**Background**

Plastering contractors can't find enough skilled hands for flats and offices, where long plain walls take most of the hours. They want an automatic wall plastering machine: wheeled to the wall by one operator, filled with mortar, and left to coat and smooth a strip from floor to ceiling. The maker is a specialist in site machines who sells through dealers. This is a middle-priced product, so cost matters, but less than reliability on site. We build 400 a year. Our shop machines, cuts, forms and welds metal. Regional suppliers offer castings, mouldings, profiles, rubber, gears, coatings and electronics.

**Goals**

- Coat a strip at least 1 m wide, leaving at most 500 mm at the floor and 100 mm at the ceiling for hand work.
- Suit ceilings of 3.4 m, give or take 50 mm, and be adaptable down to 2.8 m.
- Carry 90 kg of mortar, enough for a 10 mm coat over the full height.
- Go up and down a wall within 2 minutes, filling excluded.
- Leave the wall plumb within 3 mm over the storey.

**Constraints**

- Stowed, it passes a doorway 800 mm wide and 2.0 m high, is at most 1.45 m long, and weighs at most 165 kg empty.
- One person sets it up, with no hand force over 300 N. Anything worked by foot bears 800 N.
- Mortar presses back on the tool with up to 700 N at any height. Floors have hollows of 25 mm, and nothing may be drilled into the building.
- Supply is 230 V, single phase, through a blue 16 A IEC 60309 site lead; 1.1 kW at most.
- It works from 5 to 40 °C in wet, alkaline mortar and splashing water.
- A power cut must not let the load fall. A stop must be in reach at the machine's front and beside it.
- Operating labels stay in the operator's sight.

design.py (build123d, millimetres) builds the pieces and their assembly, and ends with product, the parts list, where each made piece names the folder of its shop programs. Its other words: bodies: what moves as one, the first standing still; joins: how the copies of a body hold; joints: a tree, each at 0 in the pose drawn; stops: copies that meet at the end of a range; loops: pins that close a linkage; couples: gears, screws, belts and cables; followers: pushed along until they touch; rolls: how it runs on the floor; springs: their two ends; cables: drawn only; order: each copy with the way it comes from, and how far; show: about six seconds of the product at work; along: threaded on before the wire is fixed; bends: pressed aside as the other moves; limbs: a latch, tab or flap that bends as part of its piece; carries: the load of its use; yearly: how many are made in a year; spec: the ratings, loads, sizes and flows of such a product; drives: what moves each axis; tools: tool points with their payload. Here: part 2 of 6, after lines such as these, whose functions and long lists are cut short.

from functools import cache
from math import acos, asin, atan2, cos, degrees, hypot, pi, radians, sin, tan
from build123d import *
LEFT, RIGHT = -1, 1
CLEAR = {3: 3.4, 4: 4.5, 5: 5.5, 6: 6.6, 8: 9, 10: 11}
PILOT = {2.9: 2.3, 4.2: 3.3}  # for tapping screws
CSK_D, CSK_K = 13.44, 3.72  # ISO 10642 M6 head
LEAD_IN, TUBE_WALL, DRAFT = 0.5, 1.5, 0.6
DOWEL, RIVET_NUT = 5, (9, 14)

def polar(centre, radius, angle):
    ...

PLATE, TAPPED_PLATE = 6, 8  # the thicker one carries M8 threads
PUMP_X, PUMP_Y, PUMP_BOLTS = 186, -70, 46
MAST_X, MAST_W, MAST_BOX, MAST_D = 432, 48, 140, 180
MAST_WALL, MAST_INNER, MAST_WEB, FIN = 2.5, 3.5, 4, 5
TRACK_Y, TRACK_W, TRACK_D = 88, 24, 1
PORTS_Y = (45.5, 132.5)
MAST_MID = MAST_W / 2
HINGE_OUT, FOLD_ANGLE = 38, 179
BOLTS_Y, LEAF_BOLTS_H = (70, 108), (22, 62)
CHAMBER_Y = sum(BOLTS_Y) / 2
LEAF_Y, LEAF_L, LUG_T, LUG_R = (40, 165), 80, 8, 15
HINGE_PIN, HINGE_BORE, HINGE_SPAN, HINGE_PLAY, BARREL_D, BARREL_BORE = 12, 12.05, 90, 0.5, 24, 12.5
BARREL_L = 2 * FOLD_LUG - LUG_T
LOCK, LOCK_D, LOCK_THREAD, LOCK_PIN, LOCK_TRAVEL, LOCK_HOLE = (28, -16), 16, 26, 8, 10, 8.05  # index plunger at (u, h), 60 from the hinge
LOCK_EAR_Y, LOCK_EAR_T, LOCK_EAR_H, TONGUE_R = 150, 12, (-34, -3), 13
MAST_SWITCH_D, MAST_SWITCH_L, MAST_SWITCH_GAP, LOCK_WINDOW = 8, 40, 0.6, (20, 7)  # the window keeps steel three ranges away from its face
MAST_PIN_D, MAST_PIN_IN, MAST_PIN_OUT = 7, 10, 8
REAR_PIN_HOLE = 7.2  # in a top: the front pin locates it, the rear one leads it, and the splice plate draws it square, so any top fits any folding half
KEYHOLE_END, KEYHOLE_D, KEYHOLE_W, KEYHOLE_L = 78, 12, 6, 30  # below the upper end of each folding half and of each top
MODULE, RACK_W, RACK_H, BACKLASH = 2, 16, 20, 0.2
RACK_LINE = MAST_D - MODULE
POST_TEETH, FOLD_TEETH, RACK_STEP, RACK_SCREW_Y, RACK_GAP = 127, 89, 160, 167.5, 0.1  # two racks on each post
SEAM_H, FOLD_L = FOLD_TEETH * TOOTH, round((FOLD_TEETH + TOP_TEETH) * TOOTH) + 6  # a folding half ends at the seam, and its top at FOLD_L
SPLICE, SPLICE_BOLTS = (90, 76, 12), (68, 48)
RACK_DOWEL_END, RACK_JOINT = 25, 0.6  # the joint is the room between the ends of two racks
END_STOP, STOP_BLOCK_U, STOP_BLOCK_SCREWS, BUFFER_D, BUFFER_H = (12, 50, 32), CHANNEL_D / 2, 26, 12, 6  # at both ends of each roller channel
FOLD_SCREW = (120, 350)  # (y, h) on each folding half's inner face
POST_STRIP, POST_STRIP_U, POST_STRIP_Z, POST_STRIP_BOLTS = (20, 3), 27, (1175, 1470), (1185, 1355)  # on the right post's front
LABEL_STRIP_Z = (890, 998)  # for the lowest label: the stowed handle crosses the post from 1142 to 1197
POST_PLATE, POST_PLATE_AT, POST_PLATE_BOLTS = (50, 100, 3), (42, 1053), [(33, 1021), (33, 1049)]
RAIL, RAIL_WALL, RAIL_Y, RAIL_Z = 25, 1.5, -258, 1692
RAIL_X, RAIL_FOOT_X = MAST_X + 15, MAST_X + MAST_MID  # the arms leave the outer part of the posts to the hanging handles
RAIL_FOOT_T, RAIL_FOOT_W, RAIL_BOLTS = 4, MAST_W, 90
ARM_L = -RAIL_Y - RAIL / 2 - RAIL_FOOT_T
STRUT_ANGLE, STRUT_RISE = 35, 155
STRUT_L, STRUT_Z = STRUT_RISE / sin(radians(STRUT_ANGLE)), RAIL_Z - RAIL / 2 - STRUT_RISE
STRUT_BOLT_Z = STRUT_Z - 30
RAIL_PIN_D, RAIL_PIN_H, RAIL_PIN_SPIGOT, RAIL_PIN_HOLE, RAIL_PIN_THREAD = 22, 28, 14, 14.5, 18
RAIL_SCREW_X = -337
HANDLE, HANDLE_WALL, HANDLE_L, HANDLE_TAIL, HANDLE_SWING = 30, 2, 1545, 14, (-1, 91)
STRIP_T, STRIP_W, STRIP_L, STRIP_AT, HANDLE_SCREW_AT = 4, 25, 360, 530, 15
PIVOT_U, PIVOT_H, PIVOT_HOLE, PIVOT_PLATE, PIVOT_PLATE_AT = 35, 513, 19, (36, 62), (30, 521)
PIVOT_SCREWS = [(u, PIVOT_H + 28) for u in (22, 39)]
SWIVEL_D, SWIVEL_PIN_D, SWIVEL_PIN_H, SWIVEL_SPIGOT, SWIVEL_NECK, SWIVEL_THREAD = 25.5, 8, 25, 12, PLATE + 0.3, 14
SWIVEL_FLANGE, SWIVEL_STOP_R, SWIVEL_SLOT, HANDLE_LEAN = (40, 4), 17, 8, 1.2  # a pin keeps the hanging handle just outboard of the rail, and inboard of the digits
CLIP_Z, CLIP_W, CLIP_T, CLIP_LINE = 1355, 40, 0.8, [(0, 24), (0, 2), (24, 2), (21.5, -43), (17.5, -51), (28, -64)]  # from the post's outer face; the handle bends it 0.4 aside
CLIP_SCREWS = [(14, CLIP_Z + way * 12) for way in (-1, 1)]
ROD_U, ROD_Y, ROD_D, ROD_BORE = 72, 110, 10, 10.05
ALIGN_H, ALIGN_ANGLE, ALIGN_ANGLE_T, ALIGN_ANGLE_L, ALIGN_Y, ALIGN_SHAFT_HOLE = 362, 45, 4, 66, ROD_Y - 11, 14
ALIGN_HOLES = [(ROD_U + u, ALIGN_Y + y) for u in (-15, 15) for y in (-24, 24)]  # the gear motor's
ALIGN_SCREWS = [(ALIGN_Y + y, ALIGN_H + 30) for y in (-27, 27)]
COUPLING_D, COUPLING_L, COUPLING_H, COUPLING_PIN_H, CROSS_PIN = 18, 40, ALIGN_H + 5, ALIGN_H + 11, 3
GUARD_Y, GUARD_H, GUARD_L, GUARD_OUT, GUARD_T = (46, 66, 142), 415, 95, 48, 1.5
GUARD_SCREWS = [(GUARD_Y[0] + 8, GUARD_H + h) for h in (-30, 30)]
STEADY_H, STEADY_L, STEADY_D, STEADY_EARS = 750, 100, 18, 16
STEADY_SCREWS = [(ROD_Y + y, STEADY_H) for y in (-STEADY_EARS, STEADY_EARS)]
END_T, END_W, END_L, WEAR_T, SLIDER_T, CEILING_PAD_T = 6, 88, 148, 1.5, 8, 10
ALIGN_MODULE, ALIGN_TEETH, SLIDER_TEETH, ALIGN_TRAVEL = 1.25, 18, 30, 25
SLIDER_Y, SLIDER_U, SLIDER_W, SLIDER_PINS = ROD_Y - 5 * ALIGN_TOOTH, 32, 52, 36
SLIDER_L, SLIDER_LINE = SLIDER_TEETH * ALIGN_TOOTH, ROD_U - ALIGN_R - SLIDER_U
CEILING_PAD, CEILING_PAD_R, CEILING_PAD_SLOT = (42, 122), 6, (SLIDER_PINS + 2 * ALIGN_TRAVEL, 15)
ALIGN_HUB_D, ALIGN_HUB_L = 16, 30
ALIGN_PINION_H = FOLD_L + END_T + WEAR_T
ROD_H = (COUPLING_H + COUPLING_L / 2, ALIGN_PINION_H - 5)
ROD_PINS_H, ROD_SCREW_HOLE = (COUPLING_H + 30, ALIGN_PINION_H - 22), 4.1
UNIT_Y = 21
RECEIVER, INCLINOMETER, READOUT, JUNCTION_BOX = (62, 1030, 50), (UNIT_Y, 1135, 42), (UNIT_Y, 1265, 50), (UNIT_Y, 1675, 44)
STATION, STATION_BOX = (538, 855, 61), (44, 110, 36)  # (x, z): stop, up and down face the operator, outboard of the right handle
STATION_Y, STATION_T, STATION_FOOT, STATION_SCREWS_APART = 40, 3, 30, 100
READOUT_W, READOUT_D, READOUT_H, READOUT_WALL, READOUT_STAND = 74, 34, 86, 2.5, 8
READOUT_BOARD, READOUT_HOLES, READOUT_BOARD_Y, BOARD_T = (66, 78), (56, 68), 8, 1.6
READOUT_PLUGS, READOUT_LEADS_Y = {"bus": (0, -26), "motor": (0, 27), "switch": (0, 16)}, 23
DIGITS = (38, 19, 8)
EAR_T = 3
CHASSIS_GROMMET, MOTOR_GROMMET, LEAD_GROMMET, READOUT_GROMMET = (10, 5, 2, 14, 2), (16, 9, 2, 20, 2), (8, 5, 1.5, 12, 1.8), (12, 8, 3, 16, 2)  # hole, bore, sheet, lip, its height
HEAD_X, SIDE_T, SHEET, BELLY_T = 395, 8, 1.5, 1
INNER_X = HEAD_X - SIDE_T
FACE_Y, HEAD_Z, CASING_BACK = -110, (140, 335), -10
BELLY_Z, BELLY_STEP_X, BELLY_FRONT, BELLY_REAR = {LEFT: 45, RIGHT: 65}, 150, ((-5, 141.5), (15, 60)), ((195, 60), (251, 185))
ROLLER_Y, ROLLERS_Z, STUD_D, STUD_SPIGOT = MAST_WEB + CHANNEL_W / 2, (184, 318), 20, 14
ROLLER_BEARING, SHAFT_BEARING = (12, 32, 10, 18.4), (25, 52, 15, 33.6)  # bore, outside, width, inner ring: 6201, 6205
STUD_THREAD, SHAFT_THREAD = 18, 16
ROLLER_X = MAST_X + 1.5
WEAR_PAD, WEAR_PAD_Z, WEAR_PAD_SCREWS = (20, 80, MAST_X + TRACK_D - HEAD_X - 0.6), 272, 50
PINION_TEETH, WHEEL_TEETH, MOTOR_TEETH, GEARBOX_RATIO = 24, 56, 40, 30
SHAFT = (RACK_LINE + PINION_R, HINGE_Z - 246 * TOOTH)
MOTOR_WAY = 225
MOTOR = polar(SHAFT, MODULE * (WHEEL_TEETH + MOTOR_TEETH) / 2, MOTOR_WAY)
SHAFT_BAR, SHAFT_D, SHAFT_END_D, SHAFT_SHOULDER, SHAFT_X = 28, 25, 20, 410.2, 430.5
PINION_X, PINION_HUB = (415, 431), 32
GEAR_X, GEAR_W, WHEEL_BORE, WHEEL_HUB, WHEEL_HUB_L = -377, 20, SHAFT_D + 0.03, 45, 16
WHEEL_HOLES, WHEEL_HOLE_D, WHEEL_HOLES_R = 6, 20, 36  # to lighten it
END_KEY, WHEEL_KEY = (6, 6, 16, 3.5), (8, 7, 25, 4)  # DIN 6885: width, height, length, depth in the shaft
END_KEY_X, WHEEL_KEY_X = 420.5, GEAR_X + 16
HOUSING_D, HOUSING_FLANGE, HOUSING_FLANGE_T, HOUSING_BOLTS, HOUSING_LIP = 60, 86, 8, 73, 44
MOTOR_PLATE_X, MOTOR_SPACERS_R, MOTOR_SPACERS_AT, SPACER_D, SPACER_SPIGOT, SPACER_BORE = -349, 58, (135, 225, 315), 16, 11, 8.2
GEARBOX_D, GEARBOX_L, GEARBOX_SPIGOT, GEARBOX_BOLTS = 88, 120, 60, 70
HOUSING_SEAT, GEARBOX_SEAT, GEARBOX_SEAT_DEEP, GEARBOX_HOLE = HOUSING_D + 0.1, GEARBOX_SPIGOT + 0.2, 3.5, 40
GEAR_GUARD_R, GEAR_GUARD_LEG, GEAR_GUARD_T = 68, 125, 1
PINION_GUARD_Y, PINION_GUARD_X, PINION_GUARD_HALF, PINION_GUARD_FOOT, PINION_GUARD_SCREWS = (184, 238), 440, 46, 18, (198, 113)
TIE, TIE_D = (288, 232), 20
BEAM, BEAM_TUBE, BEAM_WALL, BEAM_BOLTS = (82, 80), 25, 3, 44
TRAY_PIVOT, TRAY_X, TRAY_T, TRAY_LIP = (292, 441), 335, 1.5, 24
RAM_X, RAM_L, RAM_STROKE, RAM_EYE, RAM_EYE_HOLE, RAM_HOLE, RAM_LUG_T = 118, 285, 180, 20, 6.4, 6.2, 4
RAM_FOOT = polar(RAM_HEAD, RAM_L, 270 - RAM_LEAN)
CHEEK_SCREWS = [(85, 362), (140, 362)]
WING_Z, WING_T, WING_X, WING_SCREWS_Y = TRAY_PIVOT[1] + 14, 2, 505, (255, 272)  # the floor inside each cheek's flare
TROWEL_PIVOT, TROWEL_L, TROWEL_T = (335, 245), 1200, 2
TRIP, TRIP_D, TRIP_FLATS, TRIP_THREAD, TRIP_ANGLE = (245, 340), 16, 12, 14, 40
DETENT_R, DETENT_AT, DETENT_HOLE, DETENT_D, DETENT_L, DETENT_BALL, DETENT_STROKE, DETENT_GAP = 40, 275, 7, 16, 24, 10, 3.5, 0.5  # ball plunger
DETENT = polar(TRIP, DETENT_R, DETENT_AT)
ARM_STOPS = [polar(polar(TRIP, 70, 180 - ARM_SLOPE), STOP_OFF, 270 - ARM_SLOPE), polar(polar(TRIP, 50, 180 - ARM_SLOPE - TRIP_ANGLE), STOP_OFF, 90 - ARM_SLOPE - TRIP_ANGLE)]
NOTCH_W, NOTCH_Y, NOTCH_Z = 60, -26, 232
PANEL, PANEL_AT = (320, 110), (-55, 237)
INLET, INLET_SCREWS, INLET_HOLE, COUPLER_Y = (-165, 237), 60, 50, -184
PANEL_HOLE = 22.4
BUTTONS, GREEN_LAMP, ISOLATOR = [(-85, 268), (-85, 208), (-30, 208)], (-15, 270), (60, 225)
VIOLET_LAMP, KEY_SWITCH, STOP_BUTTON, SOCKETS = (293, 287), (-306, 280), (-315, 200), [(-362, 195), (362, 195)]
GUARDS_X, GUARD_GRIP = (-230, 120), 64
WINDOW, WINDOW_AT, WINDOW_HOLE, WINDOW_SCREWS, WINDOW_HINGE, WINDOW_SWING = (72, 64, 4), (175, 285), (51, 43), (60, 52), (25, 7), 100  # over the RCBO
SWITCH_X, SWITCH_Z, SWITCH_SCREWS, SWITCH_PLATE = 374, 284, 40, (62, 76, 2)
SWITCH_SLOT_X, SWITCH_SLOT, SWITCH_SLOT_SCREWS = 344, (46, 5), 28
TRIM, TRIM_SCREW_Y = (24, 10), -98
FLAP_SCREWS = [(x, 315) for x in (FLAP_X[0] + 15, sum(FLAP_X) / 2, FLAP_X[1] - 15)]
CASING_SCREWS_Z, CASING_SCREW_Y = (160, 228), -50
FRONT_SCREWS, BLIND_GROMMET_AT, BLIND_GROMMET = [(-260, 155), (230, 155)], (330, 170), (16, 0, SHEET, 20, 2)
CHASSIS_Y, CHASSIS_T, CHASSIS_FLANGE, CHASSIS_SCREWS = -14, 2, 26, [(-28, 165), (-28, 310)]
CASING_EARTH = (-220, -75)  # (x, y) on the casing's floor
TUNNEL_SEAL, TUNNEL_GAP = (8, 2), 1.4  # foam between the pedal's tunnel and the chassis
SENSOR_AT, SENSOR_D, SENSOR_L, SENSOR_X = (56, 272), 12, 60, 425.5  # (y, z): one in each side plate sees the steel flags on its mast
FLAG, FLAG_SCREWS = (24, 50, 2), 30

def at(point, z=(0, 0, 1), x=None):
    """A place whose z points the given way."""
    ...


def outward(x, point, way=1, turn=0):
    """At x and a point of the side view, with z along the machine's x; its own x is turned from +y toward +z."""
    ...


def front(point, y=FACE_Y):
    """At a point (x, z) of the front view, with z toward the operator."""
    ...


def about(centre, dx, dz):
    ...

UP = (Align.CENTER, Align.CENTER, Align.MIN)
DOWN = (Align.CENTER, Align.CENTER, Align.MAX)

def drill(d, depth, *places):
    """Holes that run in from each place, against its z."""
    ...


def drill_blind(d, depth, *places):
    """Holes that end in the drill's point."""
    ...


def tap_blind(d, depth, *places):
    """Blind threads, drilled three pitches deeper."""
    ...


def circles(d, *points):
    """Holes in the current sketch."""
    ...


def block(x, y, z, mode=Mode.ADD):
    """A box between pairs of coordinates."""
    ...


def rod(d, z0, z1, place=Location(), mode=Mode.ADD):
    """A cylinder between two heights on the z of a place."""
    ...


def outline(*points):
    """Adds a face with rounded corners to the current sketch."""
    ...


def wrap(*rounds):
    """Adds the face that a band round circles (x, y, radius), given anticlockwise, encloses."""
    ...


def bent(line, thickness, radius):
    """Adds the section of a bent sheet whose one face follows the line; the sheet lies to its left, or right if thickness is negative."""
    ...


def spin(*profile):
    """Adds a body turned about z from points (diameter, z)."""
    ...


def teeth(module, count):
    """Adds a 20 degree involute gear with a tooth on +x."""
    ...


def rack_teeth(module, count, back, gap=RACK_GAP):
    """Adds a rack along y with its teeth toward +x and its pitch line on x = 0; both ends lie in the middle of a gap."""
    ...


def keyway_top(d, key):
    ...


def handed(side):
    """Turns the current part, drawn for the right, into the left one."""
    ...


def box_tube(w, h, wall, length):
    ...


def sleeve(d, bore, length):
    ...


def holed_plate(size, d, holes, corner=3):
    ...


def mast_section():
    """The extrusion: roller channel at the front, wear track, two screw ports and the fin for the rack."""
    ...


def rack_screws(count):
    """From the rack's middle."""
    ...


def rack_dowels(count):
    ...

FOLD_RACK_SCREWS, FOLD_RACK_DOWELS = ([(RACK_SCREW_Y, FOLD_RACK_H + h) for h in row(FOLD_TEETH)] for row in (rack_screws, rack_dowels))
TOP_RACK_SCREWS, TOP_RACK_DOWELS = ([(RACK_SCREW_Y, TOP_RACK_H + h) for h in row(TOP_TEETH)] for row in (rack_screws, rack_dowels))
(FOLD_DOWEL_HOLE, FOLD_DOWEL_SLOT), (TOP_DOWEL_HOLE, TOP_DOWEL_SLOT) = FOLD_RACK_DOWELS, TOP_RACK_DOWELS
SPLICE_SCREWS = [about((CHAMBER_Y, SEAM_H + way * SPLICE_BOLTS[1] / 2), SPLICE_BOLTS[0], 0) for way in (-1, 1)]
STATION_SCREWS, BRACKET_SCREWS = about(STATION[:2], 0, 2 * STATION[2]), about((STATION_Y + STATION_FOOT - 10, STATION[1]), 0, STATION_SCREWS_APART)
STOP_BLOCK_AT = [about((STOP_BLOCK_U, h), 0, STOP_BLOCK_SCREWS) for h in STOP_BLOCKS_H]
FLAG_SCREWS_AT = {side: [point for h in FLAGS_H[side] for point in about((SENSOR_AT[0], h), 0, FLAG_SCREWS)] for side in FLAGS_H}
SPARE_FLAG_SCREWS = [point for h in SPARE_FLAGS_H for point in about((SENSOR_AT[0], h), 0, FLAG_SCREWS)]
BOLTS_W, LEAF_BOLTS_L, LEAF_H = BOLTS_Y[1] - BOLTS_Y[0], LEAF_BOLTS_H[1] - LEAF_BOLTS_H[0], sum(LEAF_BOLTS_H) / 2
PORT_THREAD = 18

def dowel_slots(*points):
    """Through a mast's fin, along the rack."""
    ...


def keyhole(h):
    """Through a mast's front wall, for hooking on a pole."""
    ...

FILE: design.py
def make_upper_mast(side):
    """The folding half, drawn raised; its origin is the inner front corner at the hinge."""
    with BuildPart() as mast:
        extrude(mast_section(), amount=SEAM_H)
        drill(CLEAR[6], FIN, *(outward(0, point, -1) for point in FOLD_RACK_SCREWS))
        drill(CLEAR[8], MAST_WALL, *(outward(MAST_W, point) for point in [(y, h) for y in BOLTS_Y for h in LEAF_BOLTS_H] + SPLICE_SCREWS[0]))
        drill(CLEAR[5], MAST_WALL, outward(MAST_W, (CHAMBER_Y, LEAF_H)))
        drill(DOWEL, FIN, outward(0, FOLD_DOWEL_HOLE, -1))
        dowel_slots(FOLD_DOWEL_SLOT)
        drill(4, MAST_INNER, *(outward(0, point, -1) for point in [FOLD_SCREW] + (SPARE_FLAG_SCREWS if side == RIGHT else [])))
        drill(RIVET_NUT[0], MAST_WEB, *(front(point, 0) for point in PIVOT_SCREWS))
        drill(PIVOT_HOLE, MAST_WEB, front((PIVOT_U, PIVOT_H), 0))
        drill(PILOT[4.2], MAST_WALL, *(outward(MAST_W, point) for point in ALIGN_SCREWS + GUARD_SCREWS))
        drill_blind(MAST_PIN_D, MAST_PIN_OUT + 2, *(at((MAST_MID, y, 0), (0, 0, -1)) for y in PORTS_Y))
        drill_blind(MAST_PIN_D, MAST_PIN_IN + 2, *(at((MAST_MID, y, SEAM_H)) for y in PORTS_Y))
        keyhole(SEAM_H - KEYHOLE_END)
        handed(side)
    return mast.part


def make_mast_top(side):
    """Stands on the folding half's two pins, and has its origin. With two screws and the coupling's out, it comes off with its rack, rod and ceiling end."""
    with BuildPart() as top:
        extrude(Pos(0, 0, SEAM_H) * mast_section(), amount=FOLD_L - SEAM_H)
        drill(CLEAR[6], FIN, *(outward(0, point, -1) for point in TOP_RACK_SCREWS))
        drill(DOWEL, FIN, outward(0, TOP_DOWEL_HOLE, -1))
        dowel_slots(TOP_DOWEL_SLOT)
        drill(CLEAR[8], MAST_WALL, *(outward(MAST_W, point) for point in SPLICE_SCREWS[1]))
        if side == RIGHT:
            drill(4, MAST_INNER, *(outward(0, point, -1) for point in FLAG_SCREWS_AT[RIGHT]))
        drill(CLEAR[6], MAST_WEB, *(front(point, 0) for point in STOP_BLOCK_AT[1]))
        drill(PILOT[4.2], MAST_WALL, *(outward(MAST_W, point) for point in STEADY_SCREWS))
        drill(6, PORT_THREAD, *(at((MAST_MID, y, FOLD_L)) for y in PORTS_Y))
        for d, y in zip((MAST_PIN_D, REAR_PIN_HOLE), PORTS_Y):
            drill_blind(d, MAST_PIN_OUT + 2, at((MAST_MID, y, SEAM_H), (0, 0, -1)))
        keyhole(FOLD_L - KEYHOLE_END)
        handed(side)
    return top.part


def make_splice_plate():
    """Lies across the seam, inside the outer wall."""
    return holed_plate(SPLICE, 8, about((0, 0), *SPLICE_BOLTS))


def make_rack(count):
    with BuildPart() as rack:
        with BuildSketch():
            rack_teeth(MODULE, count, RACK_H - MODULE, RACK_JOINT)
            circles(6, *((RACK_SCREW_Y - RACK_LINE, y) for y in rack_screws(count)))
            circles(DOWEL, *((RACK_SCREW_Y - RACK_LINE, y) for y in rack_dowels(count)))
        extrude(amount=RACK_W / 2, both=True)
    return rack.part


def make_mast_pin():
    """Pressed into a screw port at the upper end of a post or a folding half; its cone leads the next length into line."""
    press, slip = MAST_PIN_D + 0.04, MAST_PIN_D - 0.08
    with BuildPart() as pin:
        spin((0, -MAST_PIN_IN), (press - 1, -MAST_PIN_IN), (press, LEAD_IN - MAST_PIN_IN), (press, -1), (slip, 0), (slip, 2.5), (4.5, MAST_PIN_OUT), (0, MAST_PIN_OUT))
    return pin.part


def make_stop_block():
    """Lies in the roller channel, against its front lip at z = 0."""
    with BuildPart() as stop:
        Box(*END_STOP, align=DOWN)
        tap_blind(6, 14, *(Pos(*point) for point in about((0, 0), 0, STOP_BLOCK_SCREWS)))
    return stop.part


def make_flag():
    return holed_plate(FLAG, CLEAR[4], about((0, 0), 0, FLAG_SCREWS))


POST_STRIP_AT = (POST_STRIP_U, sum(POST_STRIP_Z) / 2)


def make_post_strip():
    return holed_plate((POST_STRIP[0], POST_STRIP_Z[1] - POST_STRIP_Z[0], POST_STRIP[1]), CLEAR[6], [(0, z - POST_STRIP_AT[1]) for z in POST_STRIP_BOLTS])


LABEL_STRIP_AT = (POST_STRIP_U, sum(LABEL_STRIP_Z) / 2)


def make_label_strip():
    """Glued to the right post, it carries the lowest label, below the stowed handle."""
    return holed_plate((POST_STRIP[0], LABEL_STRIP_Z[1] - LABEL_STRIP_Z[0], POST_STRIP[1]), 0, [])


def make_post_plate():
    return holed_plate(POST_PLATE, CLEAR[6], [(u - POST_PLATE_AT[0], z - POST_PLATE_AT[1]) for u, z in POST_PLATE_BOLTS])


def make_hinge_nut_plate():
    """A screw in its middle keeps it in the mast when the leaf is off."""
    with BuildPart() as plate:
        add(holed_plate((BOLTS_W + 26, LEAF_BOLTS_L + 26, TAPPED_PLATE), 8, about((0, 0), BOLTS_W, LEAF_BOLTS_L)))
        drill(5, TAPPED_PLATE, Pos(0, 0, TAPPED_PLATE))
    return plate.part


def make_hinge_leaf():
    """About its four screws; it reaches past the mast's back to carry the lock."""
    with BuildPart() as leaf:
        with BuildSketch():
            with Locations((sum(LEAF_Y) / 2 - CHAMBER_Y, 0)):
                RectangleRounded(LEAF_Y[1] - LEAF_Y[0], LEAF_L, 3)
            circles(CLEAR[8], *about((0, 0), BOLTS_W, LEAF_BOLTS_L))
            circles(11, (0, 0))
        extrude(amount=PLATE)
    return leaf.part


LEAF_OUT = HINGE_OUT - PLATE
LUG_FOOT = (LEAF_H - LEAF_L / 2 + 4, LEAF_H + LEAF_L / 2 - 4)


def make_post_lug():
    """About the hinge's axis; the folded half rests against its nose."""
    nose_r, nose_h = 8, 40
    nose = polar((0, 0), hypot(LEAF_OUT - nose_r, nose_h), degrees(atan2(nose_h, nose_r - LEAF_OUT)) - FOLD_ANGLE)
    with BuildPart() as lug:
        with BuildSketch():
            wrap((-LEAF_OUT, -LUG_FOOT[1], 0), (*nose, nose_r), (0, 0, LUG_R), (-LEAF_OUT, -LUG_FOOT[0], 0))
            circles(HINGE_BORE, (0, 0))
        extrude(amount=LUG_T / 2, both=True)
    return lug.part


def make_fold_lug():
    with BuildPart() as lug:
        with BuildSketch():
            wrap((-LEAF_OUT, LUG_FOOT[0], 0), (0, 0, LUG_R), (-LEAF_OUT, LUG_FOOT[1], 0))
            circles(HINGE_BORE, (0, 0))
        extrude(amount=LUG_T / 2, both=True)
    return lug.part


LOCK_WINDOW_AT = (LOCK[0], LOCK[1] - LOCK_WINDOW[1] / 2)


def make_lock_ear(window=True):
    """Welded to the post's leaf, behind the post. The pin bears on the top of its hole; the mast switch stands 2.4 proud in the window below."""
    (low, high), inner = LOCK_EAR_H, LOCK[0] - 16
    with BuildPart() as ear:
        with BuildSketch():
            outline((inner, low, 4), (MAST_W, low), (MAST_W, high), (inner, high, 8))
            circles(LOCK_HOLE, LOCK)
            if window:
                with Locations(LOCK_WINDOW_AT):
                    SlotOverall(*LOCK_WINDOW, mode=Mode.SUBTRACT)
        extrude(amount=LOCK_EAR_T / 2, both=True)
        drill(MAST_SWITCH_D, LOCK_WINDOW_AT[1] - low, at((LOCK[0], low, 0), (0, -1, 0)))
    return ear.part


def make_lock_tongue():
    """Welded to the upper leaf; raised, it brings the index plunger behind the ear."""
    with BuildPart() as tongue:
        with BuildSketch():
            wrap((*LOCK, TONGUE_R), (MAST_W, LUG_FOOT[0], 0), (MAST_W, LUG_FOOT[1] - 8, 0))
            circles(LOCK_D, LOCK)
        extrude(amount=LUG_T / 2, both=True)
    return tongue.part


def make_hinge_barrel():
    return sleeve(BARREL_D, BARREL_BORE, BARREL_L)


# Cross rail

def make_rail():
    with BuildPart() as rail:
        add(box_tube(RAIL, RAIL, RAIL_WALL, 2 * RAIL_X + RAIL))
        drill(RAIL_PIN_HOLE, RAIL_WALL, at((0, RAIL / 2, 0), (0, 1, 0)))
        drill(CLEAR[8], RAIL_WALL, at((0, -RAIL / 2, 0), (0, -1, 0)))
        drill(PILOT[4.2], RAIL_WALL, at((0, RAIL / 2, RAIL_SCREW_X), (0, 1, 0)))
    return rail.part


def make_rail_arm():
    return box_tube(RAIL, RAIL, RAIL_WALL, ARM_L)


STRUT = RAIL - 5


def make_rail_strut():
    with BuildPart() as strut:
        add(box_tube(STRUT, STRUT, RAIL_WALL, STRUT_L + 2 * RAIL))
        split(bisect_by=Plane((0, 0, -STRUT_L / 2), z_dir=(-sin(radians(STRUT_ANGLE)), 0, cos(radians(STRUT_ANGLE)))))
        split(bisect_by=Plane((0, 0, STRUT_L / 2), z_dir=(-cos(radians(STRUT_ANGLE)), 0, -sin(radians(STRUT_ANGLE)))))
    return strut.part


def make_rail_foot():
    return holed_plate((RAIL_FOOT_W, RAIL_BOLTS + 34, RAIL_FOOT_T), CLEAR[6], about((0, 0), 0, RAIL_BOLTS))


STRUT_FOOT_Z = STRUT_Z - 12

def make_strut_foot():
    return holed_plate((RAIL_FOOT_W, 62, RAIL_FOOT_T), CLEAR[6], [(0, STRUT_BOLT_Z - STRUT_FOOT_Z)])


def make_rail_pin():
    """Its spigot reaches down to the rail's lower wall."""
    foot = RAIL_WALL - RAIL
    with BuildPart() as pin:
        spin((0, foot), (RAIL_PIN_SPIGOT - 1, foot), (RAIL_PIN_SPIGOT, foot + LEAD_IN), (RAIL_PIN_SPIGOT, 0), (RAIL_PIN_D, 0), (RAIL_PIN_D, RAIL_PIN_H - 2), (RAIL_PIN_D - 4, RAIL_PIN_H), (0, RAIL_PIN_H))
        tap_blind(8, RAIL_PIN_THREAD, at((0, 0, foot), (0, 0, -1)))
    return pin.part


# Handles

SWIVEL_SWING = 2 * (90 - HANDLE_LEAN)
SWIVEL_SLOT_END = SWIVEL_SWING / 2 - 2 * degrees(asin((SWIVEL_SLOT - DOWEL) / 4 / SWIVEL_STOP_R))


def make_pivot_plate():
    local = lambda u, h: (u - PIVOT_PLATE_AT[0], h - PIVOT_PLATE_AT[1])
    with BuildPart() as plate:
        with BuildSketch():
            RectangleRounded(*PIVOT_PLATE, 3)
            circles(CLEAR[6], *(local(*point) for point in PIVOT_SCREWS))
            circles(SWIVEL_SPIGOT, local(PIVOT_U, PIVOT_H))
            circles(DOWEL, local(PIVOT_U, PIVOT_H - SWIVEL_STOP_R))
        extrude(amount=PLATE / 2, both=True)
    return plate.part


def make_swivel():
    """Turns on the pivot plate, between the ends of the notch in its flange; its ball end lies inside the handle."""
    spigot, top, (flange, thick) = SWIVEL_SPIGOT - 0.06, SWIVEL_PIN_H + SWIVEL_D / 2, SWIVEL_FLANGE
    with BuildPart() as swivel:
        spin((0, -SWIVEL_NECK), (spigot - 1, -SWIVEL_NECK), (spigot, LEAD_IN - SWIVEL_NECK), (spigot, 0), (flange, 0), (flange, thick), (SWIVEL_D, thick), (SWIVEL_D, top, SWIVEL_D / 2), (0, top))
        with BuildSketch():
            SlotArc(Edge.make_three_point_arc(*(polar((0, 0), SWIVEL_STOP_R, way * SWIVEL_SLOT_END) for way in (-1, 0, 1))), SWIVEL_SLOT)
        extrude(amount=thick, dir=(0, 0, 1), mode=Mode.SUBTRACT)
        tap_blind(6, SWIVEL_THREAD, at((0, 0, -SWIVEL_NECK), (0, 0, -1)))
        drill(SWIVEL_PIN_D, SWIVEL_D, at((SWIVEL_D / 2, 0, SWIVEL_PIN_H), (1, 0, 0)))
    return swivel.part


HANDLE_SLOT, HANDLE_SCREW = HANDLE - 2 * HANDLE_WALL, front((0, HANDLE_SCREW_AT), -HANDLE / 2)


def make_handle():
    """Along z from its pin, which runs along x; the back wall is slotted for the swivel, and the far end is mitred."""
    with BuildPart() as handle:
        with Locations((0, 0, HANDLE_L / 2 - HANDLE_TAIL + HANDLE / 2)):
            add(box_tube(HANDLE, HANDLE, HANDLE_WALL, HANDLE_L + HANDLE))
        split(bisect_by=Plane((0, 0, HANDLE_L - HANDLE_TAIL), z_dir=(-1, 0, -1)))
        with BuildSketch(Plane.XZ.offset(-HANDLE / 2)):
            with Locations((0, -HANDLE_TAIL)):
                SlotCenterToCenter(2 * HANDLE_TAIL, HANDLE_SLOT, rotation=90)
        extrude(amount=1.5 * HANDLE_WALL, mode=Mode.SUBTRACT)
        drill(SWIVEL_PIN_D + 0.2, HANDLE, at((HANDLE / 2, 0, 0), (1, 0, 0)))
        drill(PILOT[4.2], HANDLE_WALL, HANDLE_SCREW)
    return handle.part


def make_handle_strip():
    """Stiffens the handle along part of its length."""
    with BuildPart() as strip:
        Box(STRIP_T, STRIP_W, STRIP_L)
    return strip.part


def make_handle_clip():
    """On the post's outer face, x = 0; the hanging handle snaps in behind its barb."""
    with BuildPart() as clip:
        with BuildSketch():
            bent(CLIP_LINE, CLIP_T, 2)
        extrude(amount=CLIP_W / 2, both=True)
        drill(CLEAR[4], CLIP_T, *(outward(CLIP_T, (y, z - CLIP_Z)) for y, z in CLIP_SCREWS))
    return clip.part


def make_station_bracket():
    """On a post's outer face, x = 0; it turns the station toward the operator."""
    out = STATION[0] - MAST_X - MAST_W
    with BuildPart() as bracket:
        with BuildSketch():
            bent([(0, STATION_Y + STATION_FOOT), (0, STATION_Y), (out + STATION_BOX[0] / 2, STATION_Y)], STATION_T, STATION_T)
        extrude(amount=STATION[2] + 8, both=True)
        drill(CLEAR[4], STATION_T, *(outward(STATION_T, (y, z - STATION[1])) for y, z in BRACKET_SCREWS))
        drill(PILOT[4.2], STATION_T, *(front((out, z - STATION[1]), STATION_Y) for _, z in STATION_SCREWS))
    return bracket.part


# Alignment drive

def make_motor_angle():
    """Its corner lies on the mast's outer face; it has a hole for the shaft for each side of the machine."""
    with BuildPart() as angle:
        with BuildSketch(Plane.XZ):
            outline((0, 0), (ALIGN_ANGLE, 0), (ALIGN_ANGLE, ALIGN_ANGLE_T), (ALIGN_ANGLE_T, ALIGN_ANGLE_T), (ALIGN_ANGLE_T, ALIGN_ANGLE), (0, ALIGN_ANGLE))
        extrude(amount=ALIGN_ANGLE_L / 2, both=True)
        drill(ALIGN_SHAFT_HOLE, ALIGN_ANGLE_T, *(at((ROD_U - MAST_W, side * (ROD_Y - ALIGN_Y), 0), (0, 0, -1)) for side in (LEFT, RIGHT)))
        drill(CLEAR[4], ALIGN_ANGLE_T, *(at((u - MAST_W, y - ALIGN_Y, 0), (0, 0, -1)) for u, y in ALIGN_HOLES))
        drill(CLEAR[4], ALIGN_ANGLE_T, *(outward(0, (y - ALIGN_Y, h - ALIGN_H), -1) for y, h in ALIGN_SCREWS))
    return angle.part


def make_motor_guard():
    with BuildPart() as guard:
        with BuildSketch():
            bent([(0, GUARD_Y[0]), (0, GUARD_Y[1]), (GUARD_OUT, GUARD_Y[1]), (GUARD_OUT, GUARD_Y[2])], -GUARD_T, 2)
        extrude(amount=GUARD_L / 2, both=True)
        drill(CLEAR[4], GUARD_T, *(outward(GUARD_T, (y, h - GUARD_H)) for y, h in GUARD_SCREWS))
    return guard.part


def make_coupling():
    """Pinned to the motor's shaft; a screw through it holds the rod, which is changed with the top."""
    screw = at((0, COUPLING_D / 2, ROD_PINS_H[0] - COUPLING_H), (0, 1, 0))
    with BuildPart() as coupling:
        spin((8, 0), (COUPLING_D, 0), (COUPLING_D, COUPLING_L), (ROD_BORE, COUPLING_L), (ROD_BORE, COUPLING_L / 2), (8, COUPLING_L / 2))
        drill(CROSS_PIN, COUPLING_D, at((0, COUPLING_D / 2, COUPLING_PIN_H - COUPLING_H), (0, 1, 0)))
        drill(4, COUPLING_D, screw)
        drill(ROD_SCREW_HOLE, COUPLING_D / 2, screw)
    return coupling.part


def make_align_rod():
    with BuildPart() as bar:
        rod(ROD_D, 0, ROD_H[1] - ROD_H[0])
        for d, h in zip((ROD_SCREW_HOLE, CROSS_PIN), ROD_PINS_H):
            drill(d, ROD_D, at((0, ROD_D / 2, h - ROD_H[0]), (0, 1, 0)))
    return bar.part


@cache
def steady_section():
    """Stands on the mast's outer face, x = 0."""
    out, half = ROD_U - MAST_W, STEADY_EARS + 7
    with BuildSketch() as section:
        outline((0, -half, 0.5), (EAR_T, -half, 1), (EAR_T, -2, 1), (out, -2), (out, 2), (EAR_T, 2, 1), (EAR_T, half, 1), (0, half, 0.5))
        with Locations((out, 0)):
            Circle(STEADY_D / 2)
        circles(ROD_D + 1, (out, 0))
    return section.sketch


def make_rod_steady():
    with BuildPart() as steady:
        extrude(steady_section(), amount=STEADY_L / 2, both=True)
        drill(CLEAR[4], EAR_T, *(outward(EAR_T, (y - ROD_Y, 0)) for y, _ in STEADY_SCREWS))
    return steady.part


SLIDER_PINS_AT = about((SLIDER_U, SLIDER_Y), 0, SLIDER_PINS)


def make_end_plate(side):
    """Closes the mast's top, and carries the slider."""
    with BuildPart() as plate:
        with BuildSketch():
            outline((0, 0, 2), (MAST_W, 0, 4), (END_W, ROD_Y - 20, 10), (END_W, ROD_Y + 16, 10), (MAST_W + 14, END_L, 8), (0, END_L, 2))
            circles(ALIGN_HUB_D + 2, (ROD_U, ROD_Y))
            circles(6, *SLIDER_PINS_AT)
        extrude(amount=END_T)
        with Locations(*((MAST_MID, y, END_T) for y in PORTS_Y)):
            CounterSinkHole(CLEAR[6] / 2, CSK_D / 2 + 0.2, END_T, 90)
        handed(side)
    return plate.part


def make_wear_sheet():
    return holed_plate((40, SLIDER_L - 8, WEAR_T), 8.4, about((0, 0), 0, SLIDER_PINS))


def make_slider(toothed=True):
    """Its slot's ends are the stops."""
    with BuildPart() as slider:
        with BuildSketch():
            with Locations((SLIDER_LINE, 0)):
                if toothed:
                    rack_teeth(ALIGN_MODULE, SLIDER_TEETH, SLIDER_W - ALIGN_MODULE)
                else:
                    with Locations((ALIGN_MODULE - SLIDER_W / 2, 0)):
                        Rectangle(SLIDER_W, SLIDER_L - RACK_GAP)
            SlotOverall(SLIDER_PINS + 2 * ALIGN_TRAVEL + 8, 8.5, rotation=90, mode=Mode.SUBTRACT)
        extrude(amount=SLIDER_T / 2, both=True)
    return slider.part


def make_ceiling_pad():
    with BuildPart() as pad:
        with BuildSketch():
            RectangleRounded(*CEILING_PAD, CEILING_PAD_R)
            SlotCenterToCenter(*CEILING_PAD_SLOT, rotation=90, mode=Mode.SUBTRACT)
        extrude(amount=CEILING_PAD_T)
    return pad.part


def make_align_pinion():
    with BuildPart() as pinion:
        with BuildSketch():
            teeth(ALIGN_MODULE, ALIGN_TEETH)
        extrude(amount=SLIDER_T)
        rod(ALIGN_HUB_D - 0.05, -ALIGN_HUB_L, 0)
        drill(ROD_BORE, SLIDER_T + ALIGN_HUB_L, at((0, 0, SLIDER_T)))
        drill(CROSS_PIN, ALIGN_HUB_D, at((0, ALIGN_HUB_D / 2, ROD_PINS_H[1] - ALIGN_PINION_H), (0, 1, 0)))
    return pinion.part


# Readout: x from the housing's inner side, y from the housing's front, z from its middle

READOUT_MID = READOUT_W / 2
READOUT_FRONT = UNIT_Y - READOUT_D / 2
READOUT_SCREWS = about((READOUT_MID, 0), *READOUT_HOLES)
LID_T = 2


def make_readout_housing(drilled=True):
    """Moulded with its open back on the parting; the holes in its sides are drilled."""
    back, wall = Plane.XZ.offset(-READOUT_D), READOUT_WALL
    with BuildPart() as housing:
        with BuildSketch(back):
            with Locations((READOUT_MID, 0)):
                RectangleRounded(READOUT_W, READOUT_H, 2)
            for way in (-1, 1):  # two feet stand it off the post
                with Locations((-READOUT_STAND, way * (READOUT_H - EAR_T) / 2)):
                    Rectangle(READOUT_STAND + wall, EAR_T, align=(Align.MIN, Align.CENTER))
                with Locations((-READOUT_STAND, way * (READOUT[2] - 2))):
                    Rectangle(EAR_T + 0.3, 16, align=(Align.MIN, Align.CENTER))
        extrude(amount=READOUT_D, taper=DRAFT)
        with BuildSketch(back):
            with Locations((READOUT_MID, 0)):
                RectangleRounded(READOUT_W - 2 * wall, READOUT_H - 2 * wall, 2)
        extrude(amount=READOUT_D - wall, taper=DRAFT, mode=Mode.SUBTRACT)
        fillet(housing.faces().filter_by(Axis.Y).sort_by(Axis.Y)[1].edges(), 1)
        with Locations(*(at((x, wall, z), (0, 1, 0)) for x, z in READOUT_SCREWS)):
            Cone(3.6, 3.5, READOUT_BOARD_Y - wall, align=UP)
        drill(PILOT[2.9], READOUT_BOARD_Y - 1.2, *(at((x, READOUT_BOARD_Y, z), (0, 1, 0)) for x, z in READOUT_SCREWS))
        block((READOUT_MID - DIGITS[0] / 2 - 0.3, READOUT_MID + DIGITS[0] / 2 + 0.3), (0, wall), (-DIGITS[1] / 2 - 0.3, DIGITS[1] / 2 + 0.3), Mode.SUBTRACT)
        if drilled:
            drill(CLEAR[4], EAR_T + 1, *(outward(EAR_T + 1 - READOUT_STAND, (READOUT_D / 2, way * READOUT[2])) for way in (-1, 1)))
            drill(READOUT_GROMMET[0], wall + 1, *(at((READOUT_MID, READOUT_LEADS_Y, way * READOUT_H / 2), (0, 0, way)) for way in (-1, 1)))
    return housing.part


LID_POST, LID_SCREWS = READOUT_D - READOUT_BOARD_Y - BOARD_T, about((0, 0), *READOUT_HOLES)


def make_readout_lid():
    """Its four posts hold the board down."""
    with BuildPart() as lid:
        with BuildSketch():
            RectangleRounded(READOUT_W - 2 * READOUT_WALL - 0.6, READOUT_H - 2 * READOUT_WALL - 0.6, 2)
        extrude(amount=-LID_T)
        with Locations(*((*point, -LID_T) for point in LID_SCREWS)):
            Cone(3.3, 3.6, LID_POST - LID_T, align=DOWN)
        with Locations(*LID_SCREWS):
            Cone(CLEAR[3] / 2 - 0.1, CLEAR[3] / 2 + 0.15, LID_POST, align=DOWN, mode=Mode.SUBTRACT)
    return lid.part


def make_readout_board():
    return holed_plate((*READOUT_BOARD, BOARD_T), 3.2, about((0, 0), *READOUT_HOLES), 2)


# Head frame

def on_line(line, z):
    (y0, z0), (y1, z1) = line
    return y0 + (y1 - y0) * (z - z0) / (z1 - z0), z


def belly_line(side):
    return [on_line(BELLY_FRONT, HEAD_Z[0] - 1), on_line(BELLY_FRONT, BELLY_Z[side]), on_line(BELLY_REAR, BELLY_Z[side]), on_line(BELLY_REAR, BELLY_REAR[1][1] - 5)]


def belly_screws(side, x):
    """On the side plate's edge, one in each face of the lower housing."""
    line = belly_line(side)
    return [at((x, a[0] + part * (b[0] - a[0]), a[1] + part * (b[1] - a[1])), (0, b[1] - a[1], a[0] - b[0])) for a, b, part in zip(line, line[1:], (0.5, 0.7, 0.5))]


def casing_screws(x):
    """On the side plate's edge: two in front, one below, one on top."""
    return [*(front((x, z), FACE_Y + SHEET) for z in CASING_SCREWS_Z), at((x, CASING_SCREW_Y, HEAD_Z[0] + SHEET), (0, 0, -1)), at((x, TRIM_SCREW_Y, HEAD_Z[1] - SHEET))]


HOUSING_SCREWS = [polar(SHAFT, HOUSING_BOLTS / 2, angle) for angle in (45, 135, 225, 315)]
MOTOR_SPACERS = [polar(MOTOR, MOTOR_SPACERS_R, angle) for angle in MOTOR_SPACERS_AT]
WEAR_PAD_AT = about((TRACK_Y, WEAR_PAD_Z), 0, WEAR_PAD_SCREWS)
BEAM_SCREWS = about(BEAM, BEAM_BOLTS, 0)
PINION_GUARD_AT = about((PINION_GUARD_SCREWS[0], SHAFT[1]), 0, PINION_GUARD_SCREWS[1])
EDGE_X = HEAD_X - SIDE_T / 2


def make_side_plate(side):
    """The left one is deeper, and carries the motor."""
    low, high, belly = HEAD_Z[0] + SHEET, HEAD_Z[1] - SHEET, belly_line(side)
    (ty, tz), (py, pz) = TRAY_PIVOT, TROWEL_PIVOT
    with BuildPart() as plate:
        with BuildSketch(Plane.YZ):
            outline((FACE_Y + SHEET, high, 3), (FACE_Y + SHEET, low, 3), BELLY_FRONT[0], (*belly[1], 4), (*belly[2], 4), BELLY_REAR[1],
                    (py + 16, pz - 16, 14), (py + 16, pz + 16, 14), (268, pz + 20, 20), (268, tz - 22, 6), (ty + 14, tz - 14, 11), (ty + 14, WING_Z, 11),
                    (WING_SCREWS_Y[0] - 11, WING_Z, 5), (236, tz - 26, 12), (190, 380, 20), (66, 380, 12), (56, high, 8))
            circles(HOUSING_SEAT, SHAFT)
            circles(STUD_SPIGOT, *((ROLLER_Y, z) for z in ROLLERS_Z))
            circles(TRIP_D + 2, TRIP)
            circles(12, TRAY_PIVOT)
            circles(CLEAR[8], TIE)
            circles(CLEAR[6], *WEAR_PAD_AT, *BEAM_SCREWS)
            circles(8, TROWEL_PIVOT, *ARM_STOPS)
            circles(6, *HOUSING_SCREWS, *CHEEK_SCREWS)
            circles(5, *CHASSIS_SCREWS, *PINION_GUARD_AT)
            circles(DETENT_D, DETENT)
            circles(SENSOR_D + 0.5, SENSOR_AT)
            if side == LEFT:
                circles(SPACER_SPIGOT, *MOTOR_SPACERS)
        extrude(amount=SIDE_T / 2, both=True)
        tap_blind(4, 10, *casing_screws(0), *belly_screws(side, 0), *(Pos(0, y, WING_Z) for y in WING_SCREWS_Y))
    return plate.part


def make_tie_bar():
    with BuildPart() as tie:
        rod(TIE_D, -INNER_X, INNER_X)
        tap_blind(8, 20, at((0, 0, INNER_X)), at((0, 0, -INNER_X), (0, 0, -1)))
    return tie.part


def make_beam():
    return box_tube(BEAM_TUBE, BEAM_TUBE, BEAM_WALL, 2 * (INNER_X - PLATE))


def make_beam_end():
    return holed_plate((BEAM_BOLTS + 16, BEAM_TUBE + 4, PLATE), 6, about((0, 0), BEAM_BOLTS, 0))


def make_beam_lug():
    """About the actuator's lower pin; it fits round the beam's lower rear corner."""
    y, z = BEAM[0] - RAM_FOOT[0], BEAM[1] - RAM_FOOT[1]
    half = BEAM_TUBE / 2
    with BuildPart() as lug:
        with BuildSketch():
            outline((y - half + 3, z - half), (y - half + 3, -14, 4), (10, -14, 10), (10, 9, 8), (-18, 9, 6), (y + half, z + half - 4), (y + half, z - half))
            circles(RAM_HOLE, (0, 0))
        extrude(amount=RAM_LUG_T / 2, both=True)
    return lug.part


STUD_L = ROLLER_X - HEAD_X


def make_roller_stud():
    """Its shoulder bears on the side plate at z = 0."""
    seat, collar, spigot, end = ROLLER_BEARING[0] + 0.01, 16, STUD_SPIGOT - 0.03, STUD_L + ROLLER_BEARING[2]
    with BuildPart() as stud:
        spin((0, -7), (spigot - 1, -7), (spigot, -7 + LEAD_IN), (spigot, 0), (STUD_D, 0), (STUD_D, STUD_L - 3), (collar, STUD_L - 1), (collar, STUD_L),
             (seat, STUD_L), (seat, end - LEAD_IN), (seat - 1, end), (0, end))
        tap_blind(8, STUD_THREAD, at((0, 0, -7), (0, 0, -1)))
    return stud.part


def make_wear_pad():
    with BuildPart() as pad:
        Box(*WEAR_PAD, align=UP)
        tap_blind(6, 16, *(at((*point, 0), (0, 0, -1)) for point in about((0, 0), 0, WEAR_PAD_SCREWS)))
    return pad.part


# Lift drive

def make_bearing_housing():
    """Its flange bears on the side plate at z = 0."""
    bore, width = SHAFT_BEARING[1] - 0.02, SHAFT_BEARING[2]
    with BuildPart() as housing:
        spin((HOUSING_LIP, -SIDE_T), (HOUSING_D - 1, -SIDE_T), (HOUSING_D, LEAD_IN - SIDE_T), (HOUSING_D, 0), (HOUSING_FLANGE, 0), (HOUSING_FLANGE, HOUSING_FLANGE_T),
             (HOUSING_D, HOUSING_FLANGE_T), (HOUSING_D, width), (bore + 1, width), (bore, width - LEAD_IN), (bore, 0), (HOUSING_LIP, 0))
        with Locations((0, 0, HOUSING_FLANGE_T)), PolarLocations(HOUSING_BOLTS / 2, 4, 45):
            Hole(CLEAR[6] / 2, HOUSING_FLANGE_T)
    return housing.part


WHEEL_SHOULDER = GEAR_X + GEAR_W + WHEEL_HUB_L
SHAFT_KEYS = [(-END_KEY_X, SHAFT_END_D, END_KEY), (END_KEY_X, SHAFT_END_D, END_KEY), (WHEEL_KEY_X, SHAFT_D, WHEEL_KEY)]


def make_cross_shaft():
    """All three keyways lie in line, on +x, so that both pinions are in phase."""
    seat = SHAFT_END_D - 0.02
    press = SHAFT_D + 0.01
    end = [(press, HEAD_X), (press, SHAFT_SHOULDER - LEAD_IN), (press - 1, SHAFT_SHOULDER), (seat, SHAFT_SHOULDER), (seat, SHAFT_X - LEAD_IN), (seat - 1, SHAFT_X), (0, SHAFT_X)]
    with BuildPart() as shaft:
        spin(*((d, -z) for d, z in end[:0:-1]), (press, WHEEL_SHOULDER), (SHAFT_BAR, WHEEL_SHOULDER), (SHAFT_BAR, HEAD_X), *end)
        for z, d, key in SHAFT_KEYS:
            with BuildSketch(Plane((d / 2 - key[3], 0, z), (0, 0, 1), (1, 0, 0))):
                SlotOverall(key[2], key[0])
            extrude(amount=key[1], mode=Mode.SUBTRACT)
        tap_blind(6, SHAFT_THREAD, at((0, 0, SHAFT_X)), at((0, 0, -SHAFT_X), (0, 0, -1)))
    return shaft.part


def gear(count, width, bore, key, hub=None):
    """hub: its diameter, and where it ends along z."""
    with BuildPart() as wheel:
        with BuildSketch():
            teeth(MODULE, count)
        extrude(amount=width)
        if hub:
            rod(hub[0], 0, hub[1])
        with BuildSketch() as room:
            Circle(bore / 2)
            Rectangle(keyway_top(bore, key), key[0], align=(Align.MIN, Align.CENTER))
        extrude(room.sketch, amount=60, both=True, mode=Mode.SUBTRACT)
    return wheel.part


def make_rack_pinion(bore=SHAFT_END_D):
    return gear(PINION_TEETH, PINION_X[1] - PINION_X[0], bore, END_KEY, (PINION_HUB, SHAFT_SHOULDER - PINION_X[0]))


def make_motor_pinion(bore=SHAFT_END_D):
    return gear(MOTOR_TEETH, GEAR_W, bore, END_KEY)


WHEEL_SCREW_Z = GEAR_W + WHEEL_HUB_L / 2


def make_gear_wheel(bore=WHEEL_BORE):
    with BuildPart() as wheel:
        add(gear(WHEEL_TEETH, GEAR_W, bore, WHEEL_KEY, (WHEEL_HUB, GEAR_W + WHEEL_HUB_L)))
        drill(6, WHEEL_HUB / 2, at((0, WHEEL_HUB / 2, WHEEL_SCREW_Z), (0, 1, 0)))
        with PolarLocations(WHEEL_HOLES_R, WHEEL_HOLES, 180 / WHEEL_HOLES):
            Hole(WHEEL_HOLE_D / 2)
    return wheel.part

def make_motor_plate():
    with BuildPart() as plate:
        with BuildSketch():
            lobes = [polar((0, 0), MOTOR_SPACERS_R, angle) for angle in MOTOR_SPACERS_AT]
            wrap((*lobes[0], 12), (*lobes[1], 12), (*lobes[2], 12), (0, 0, GEARBOX_D / 2 + 2))
            Circle(GEARBOX_D / 2 + 1)
            circles(GEARBOX_HOLE, (0, 0))
            circles(SPACER_SPIGOT, *lobes)
            with PolarLocations(GEARBOX_BOLTS / 2, 4, 45):
                Circle(CLEAR[6] / 2, mode=Mode.SUBTRACT)
        extrude(amount=SIDE_T)
        drill(GEARBOX_SEAT, GEARBOX_SEAT_DEEP, Pos(0, 0, SIDE_T))
    return plate.part


MOTOR_SPACER_L = MOTOR_PLATE_X + INNER_X - GEAR_GUARD_T


def make_motor_spacer():
    """Its spigots sit in reamed holes of both plates, and so fix the gears' centre distance."""
    spigot, low, high = SPACER_SPIGOT - 0.02, -6, MOTOR_SPACER_L + GEAR_GUARD_T + 6
    with BuildPart() as spacer:
        spin((SPACER_BORE, low), (spigot - 1, low), (spigot, low + LEAD_IN), (spigot, 0), (SPACER_D, 0), (SPACER_D, MOTOR_SPACER_L),
             (spigot, MOTOR_SPACER_L), (spigot, high - LEAD_IN), (spigot - 1, high), (SPACER_BORE, high))
    return spacer.part


def make_gear_guard():
    """About the cross shaft, with x toward the motor; the spacers clamp it to the motor plate."""
    r, motor = GEAR_GUARD_R, (MODULE * (WHEEL_TEETH + MOTOR_TEETH) / 2, 0)
    nose = motor[0] + MOTOR_SPACERS_R + 12
    with BuildPart() as guard:
        with BuildSketch():
            outline((-r, -r, r - 1), (GEAR_GUARD_LEG, -r), (nose, -14, 10), (nose, 14, 10), (GEAR_GUARD_LEG, r), (-r, r, r - 1))
            circles(WHEEL_HUB + 5, (0, 0))
            circles(GEARBOX_D, motor)
            circles(SPACER_SPIGOT + 0.3, *(polar(motor, MOTOR_SPACERS_R, angle - MOTOR_WAY) for angle in MOTOR_SPACERS_AT))
        extrude(amount=-GEAR_GUARD_T)
    return guard.part


def make_gear_guard_rim():
    r = GEAR_GUARD_R
    with BuildPart() as rim:
        with BuildSketch():
            bent([(GEAR_GUARD_LEG, r), (-r, r), (-r, -r), (GEAR_GUARD_LEG, -r)], -GEAR_GUARD_T, r - 1)
        extrude(amount=0.5 - MOTOR_PLATE_X - INNER_X)
    return rim.part


def make_pinion_guard():
    """A hat over the rack pinion, about the cross shaft; it stands on the side plate at x = 0."""
    out, half, foot = PINION_GUARD_X - HEAD_X, PINION_GUARD_HALF, PINION_GUARD_HALF + PINION_GUARD_FOOT
    with BuildPart() as guard:
        with BuildSketch(Plane.XZ.offset(-PINION_GUARD_Y[1])):
            bent([(0, -foot), (0, -half), (out, -half), (out, half), (0, half), (0, foot)], -SHEET, SHEET)
        extrude(amount=PINION_GUARD_Y[1] - PINION_GUARD_Y[0])
        drill(CLEAR[5], SHEET, *(outward(SHEET, (y, z - SHAFT[1])) for y, z in PINION_GUARD_AT))
    return guard.part


def make_pinion_guard_back():
    """Closes the hat toward the wall, beside the bearing housing's flange."""
    near, far, half = HOUSING_FLANGE_T + 1, PINION_GUARD_X - HEAD_X, PINION_GUARD_HALF
    with BuildPart() as back:
        with BuildSketch(Plane.XZ.offset(-PINION_GUARD_Y[1])):
            outline((near, -half), (far, -half, SHEET), (far, half, SHEET), (near, half))
        extrude(amount=SHEET)
    return back.part


# Covers

PANEL_DEVICES = [*BUTTONS, GREEN_LAMP, ISOLATOR]
CASING_DEVICES = [VIOLET_LAMP, KEY_SWITCH, STOP_BUTTON, *SOCKETS]
INLET_SCREWS_AT = about(INLET, INLET_SCREWS, INLET_SCREWS)
WINDOW_SCREWS_AT = about(WINDOW_AT, *WINDOW_SCREWS)
GUARD_SCREWS_AT = [point for x in GUARDS_X for point in about((x, PANEL_AT[1]), 0, GUARD_GRIP)]
SWITCH_SCREWS_AT = [point for side in (LEFT, RIGHT) for point in about((side * SWITCH_X, SWITCH_Z), 0, SWITCH_SCREWS)]
SLOT_SCREWS_AT = [point for side in (LEFT, RIGHT) for point in about((side * SWITCH_SLOT_X, SWITCH_Z), 0, SWITCH_SLOT_SCREWS)]
SWITCH_LEADS = [(side * (SWITCH_X - 2), 236) for side in (LEFT, RIGHT)]


def make_casing():
    low, high = HEAD_Z
    with BuildPart() as casing:
        with BuildSketch(Plane.YZ):
            bent([(CASING_BACK, high), (FACE_Y, high), (FACE_Y, low), (CASING_BACK, low)], SHEET, SHEET)
        extrude(amount=HEAD_X, both=True)
        block((PUMP_X - NOTCH_W / 2, PUMP_X + NOTCH_W / 2), (FACE_Y, NOTCH_Y), (low, NOTCH_Z), Mode.SUBTRACT)
        with BuildSketch(Plane(front(WINDOW_AT))):
            RectangleRounded(*WINDOW_HOLE, 2)
        extrude(amount=-SHEET, mode=Mode.SUBTRACT)
        drill(PANEL_HOLE, SHEET, *map(front, PANEL_DEVICES + CASING_DEVICES))
        drill(INLET_HOLE, SHEET, front(INLET))
        drill(PILOT[4.2], SHEET, *map(front, INLET_SCREWS_AT + FLAP_SCREWS + SWITCH_SCREWS_AT + SLOT_SCREWS_AT + WINDOW_SCREWS_AT))
        drill(PILOT[2.9], SHEET, *map(front, FRONT_SCREWS))
        drill(BLIND_GROMMET[0], SHEET, front(BLIND_GROMMET_AT))
        drill(CLEAR[4], SHEET, *map(front, GUARD_SCREWS_AT), *(place * Pos(0, 0, SHEET) for side in (LEFT, RIGHT) for place in casing_screws(side * EDGE_X)))
        drill(LEAD_GROMMET[0], SHEET, *map(front, SWITCH_LEADS))
        drill(5, SHEET, at((*CASING_EARTH, low + SHEET)))
    return casing.part


TUNNEL_L = CHASSIS_Y - FACE_Y - SHEET - TUNNEL_GAP


def make_tunnel_half():
    """Two of these close the casing over the pump's pedal."""
    half, high = NOTCH_W / 2, NOTCH_Z - HEAD_Z[0] - SHEET
    with BuildPart() as tunnel:
        with BuildSketch():
            bent([(-half, 0), (-half, high), (0, high)], SHEET, SHEET)
        extrude(amount=TUNNEL_L / 2, both=True)
        chamfer(tunnel.edges().filter_by(Axis.X).group_by(Axis.Y)[0], 2)  # clears the casing's bend
    return tunnel.part
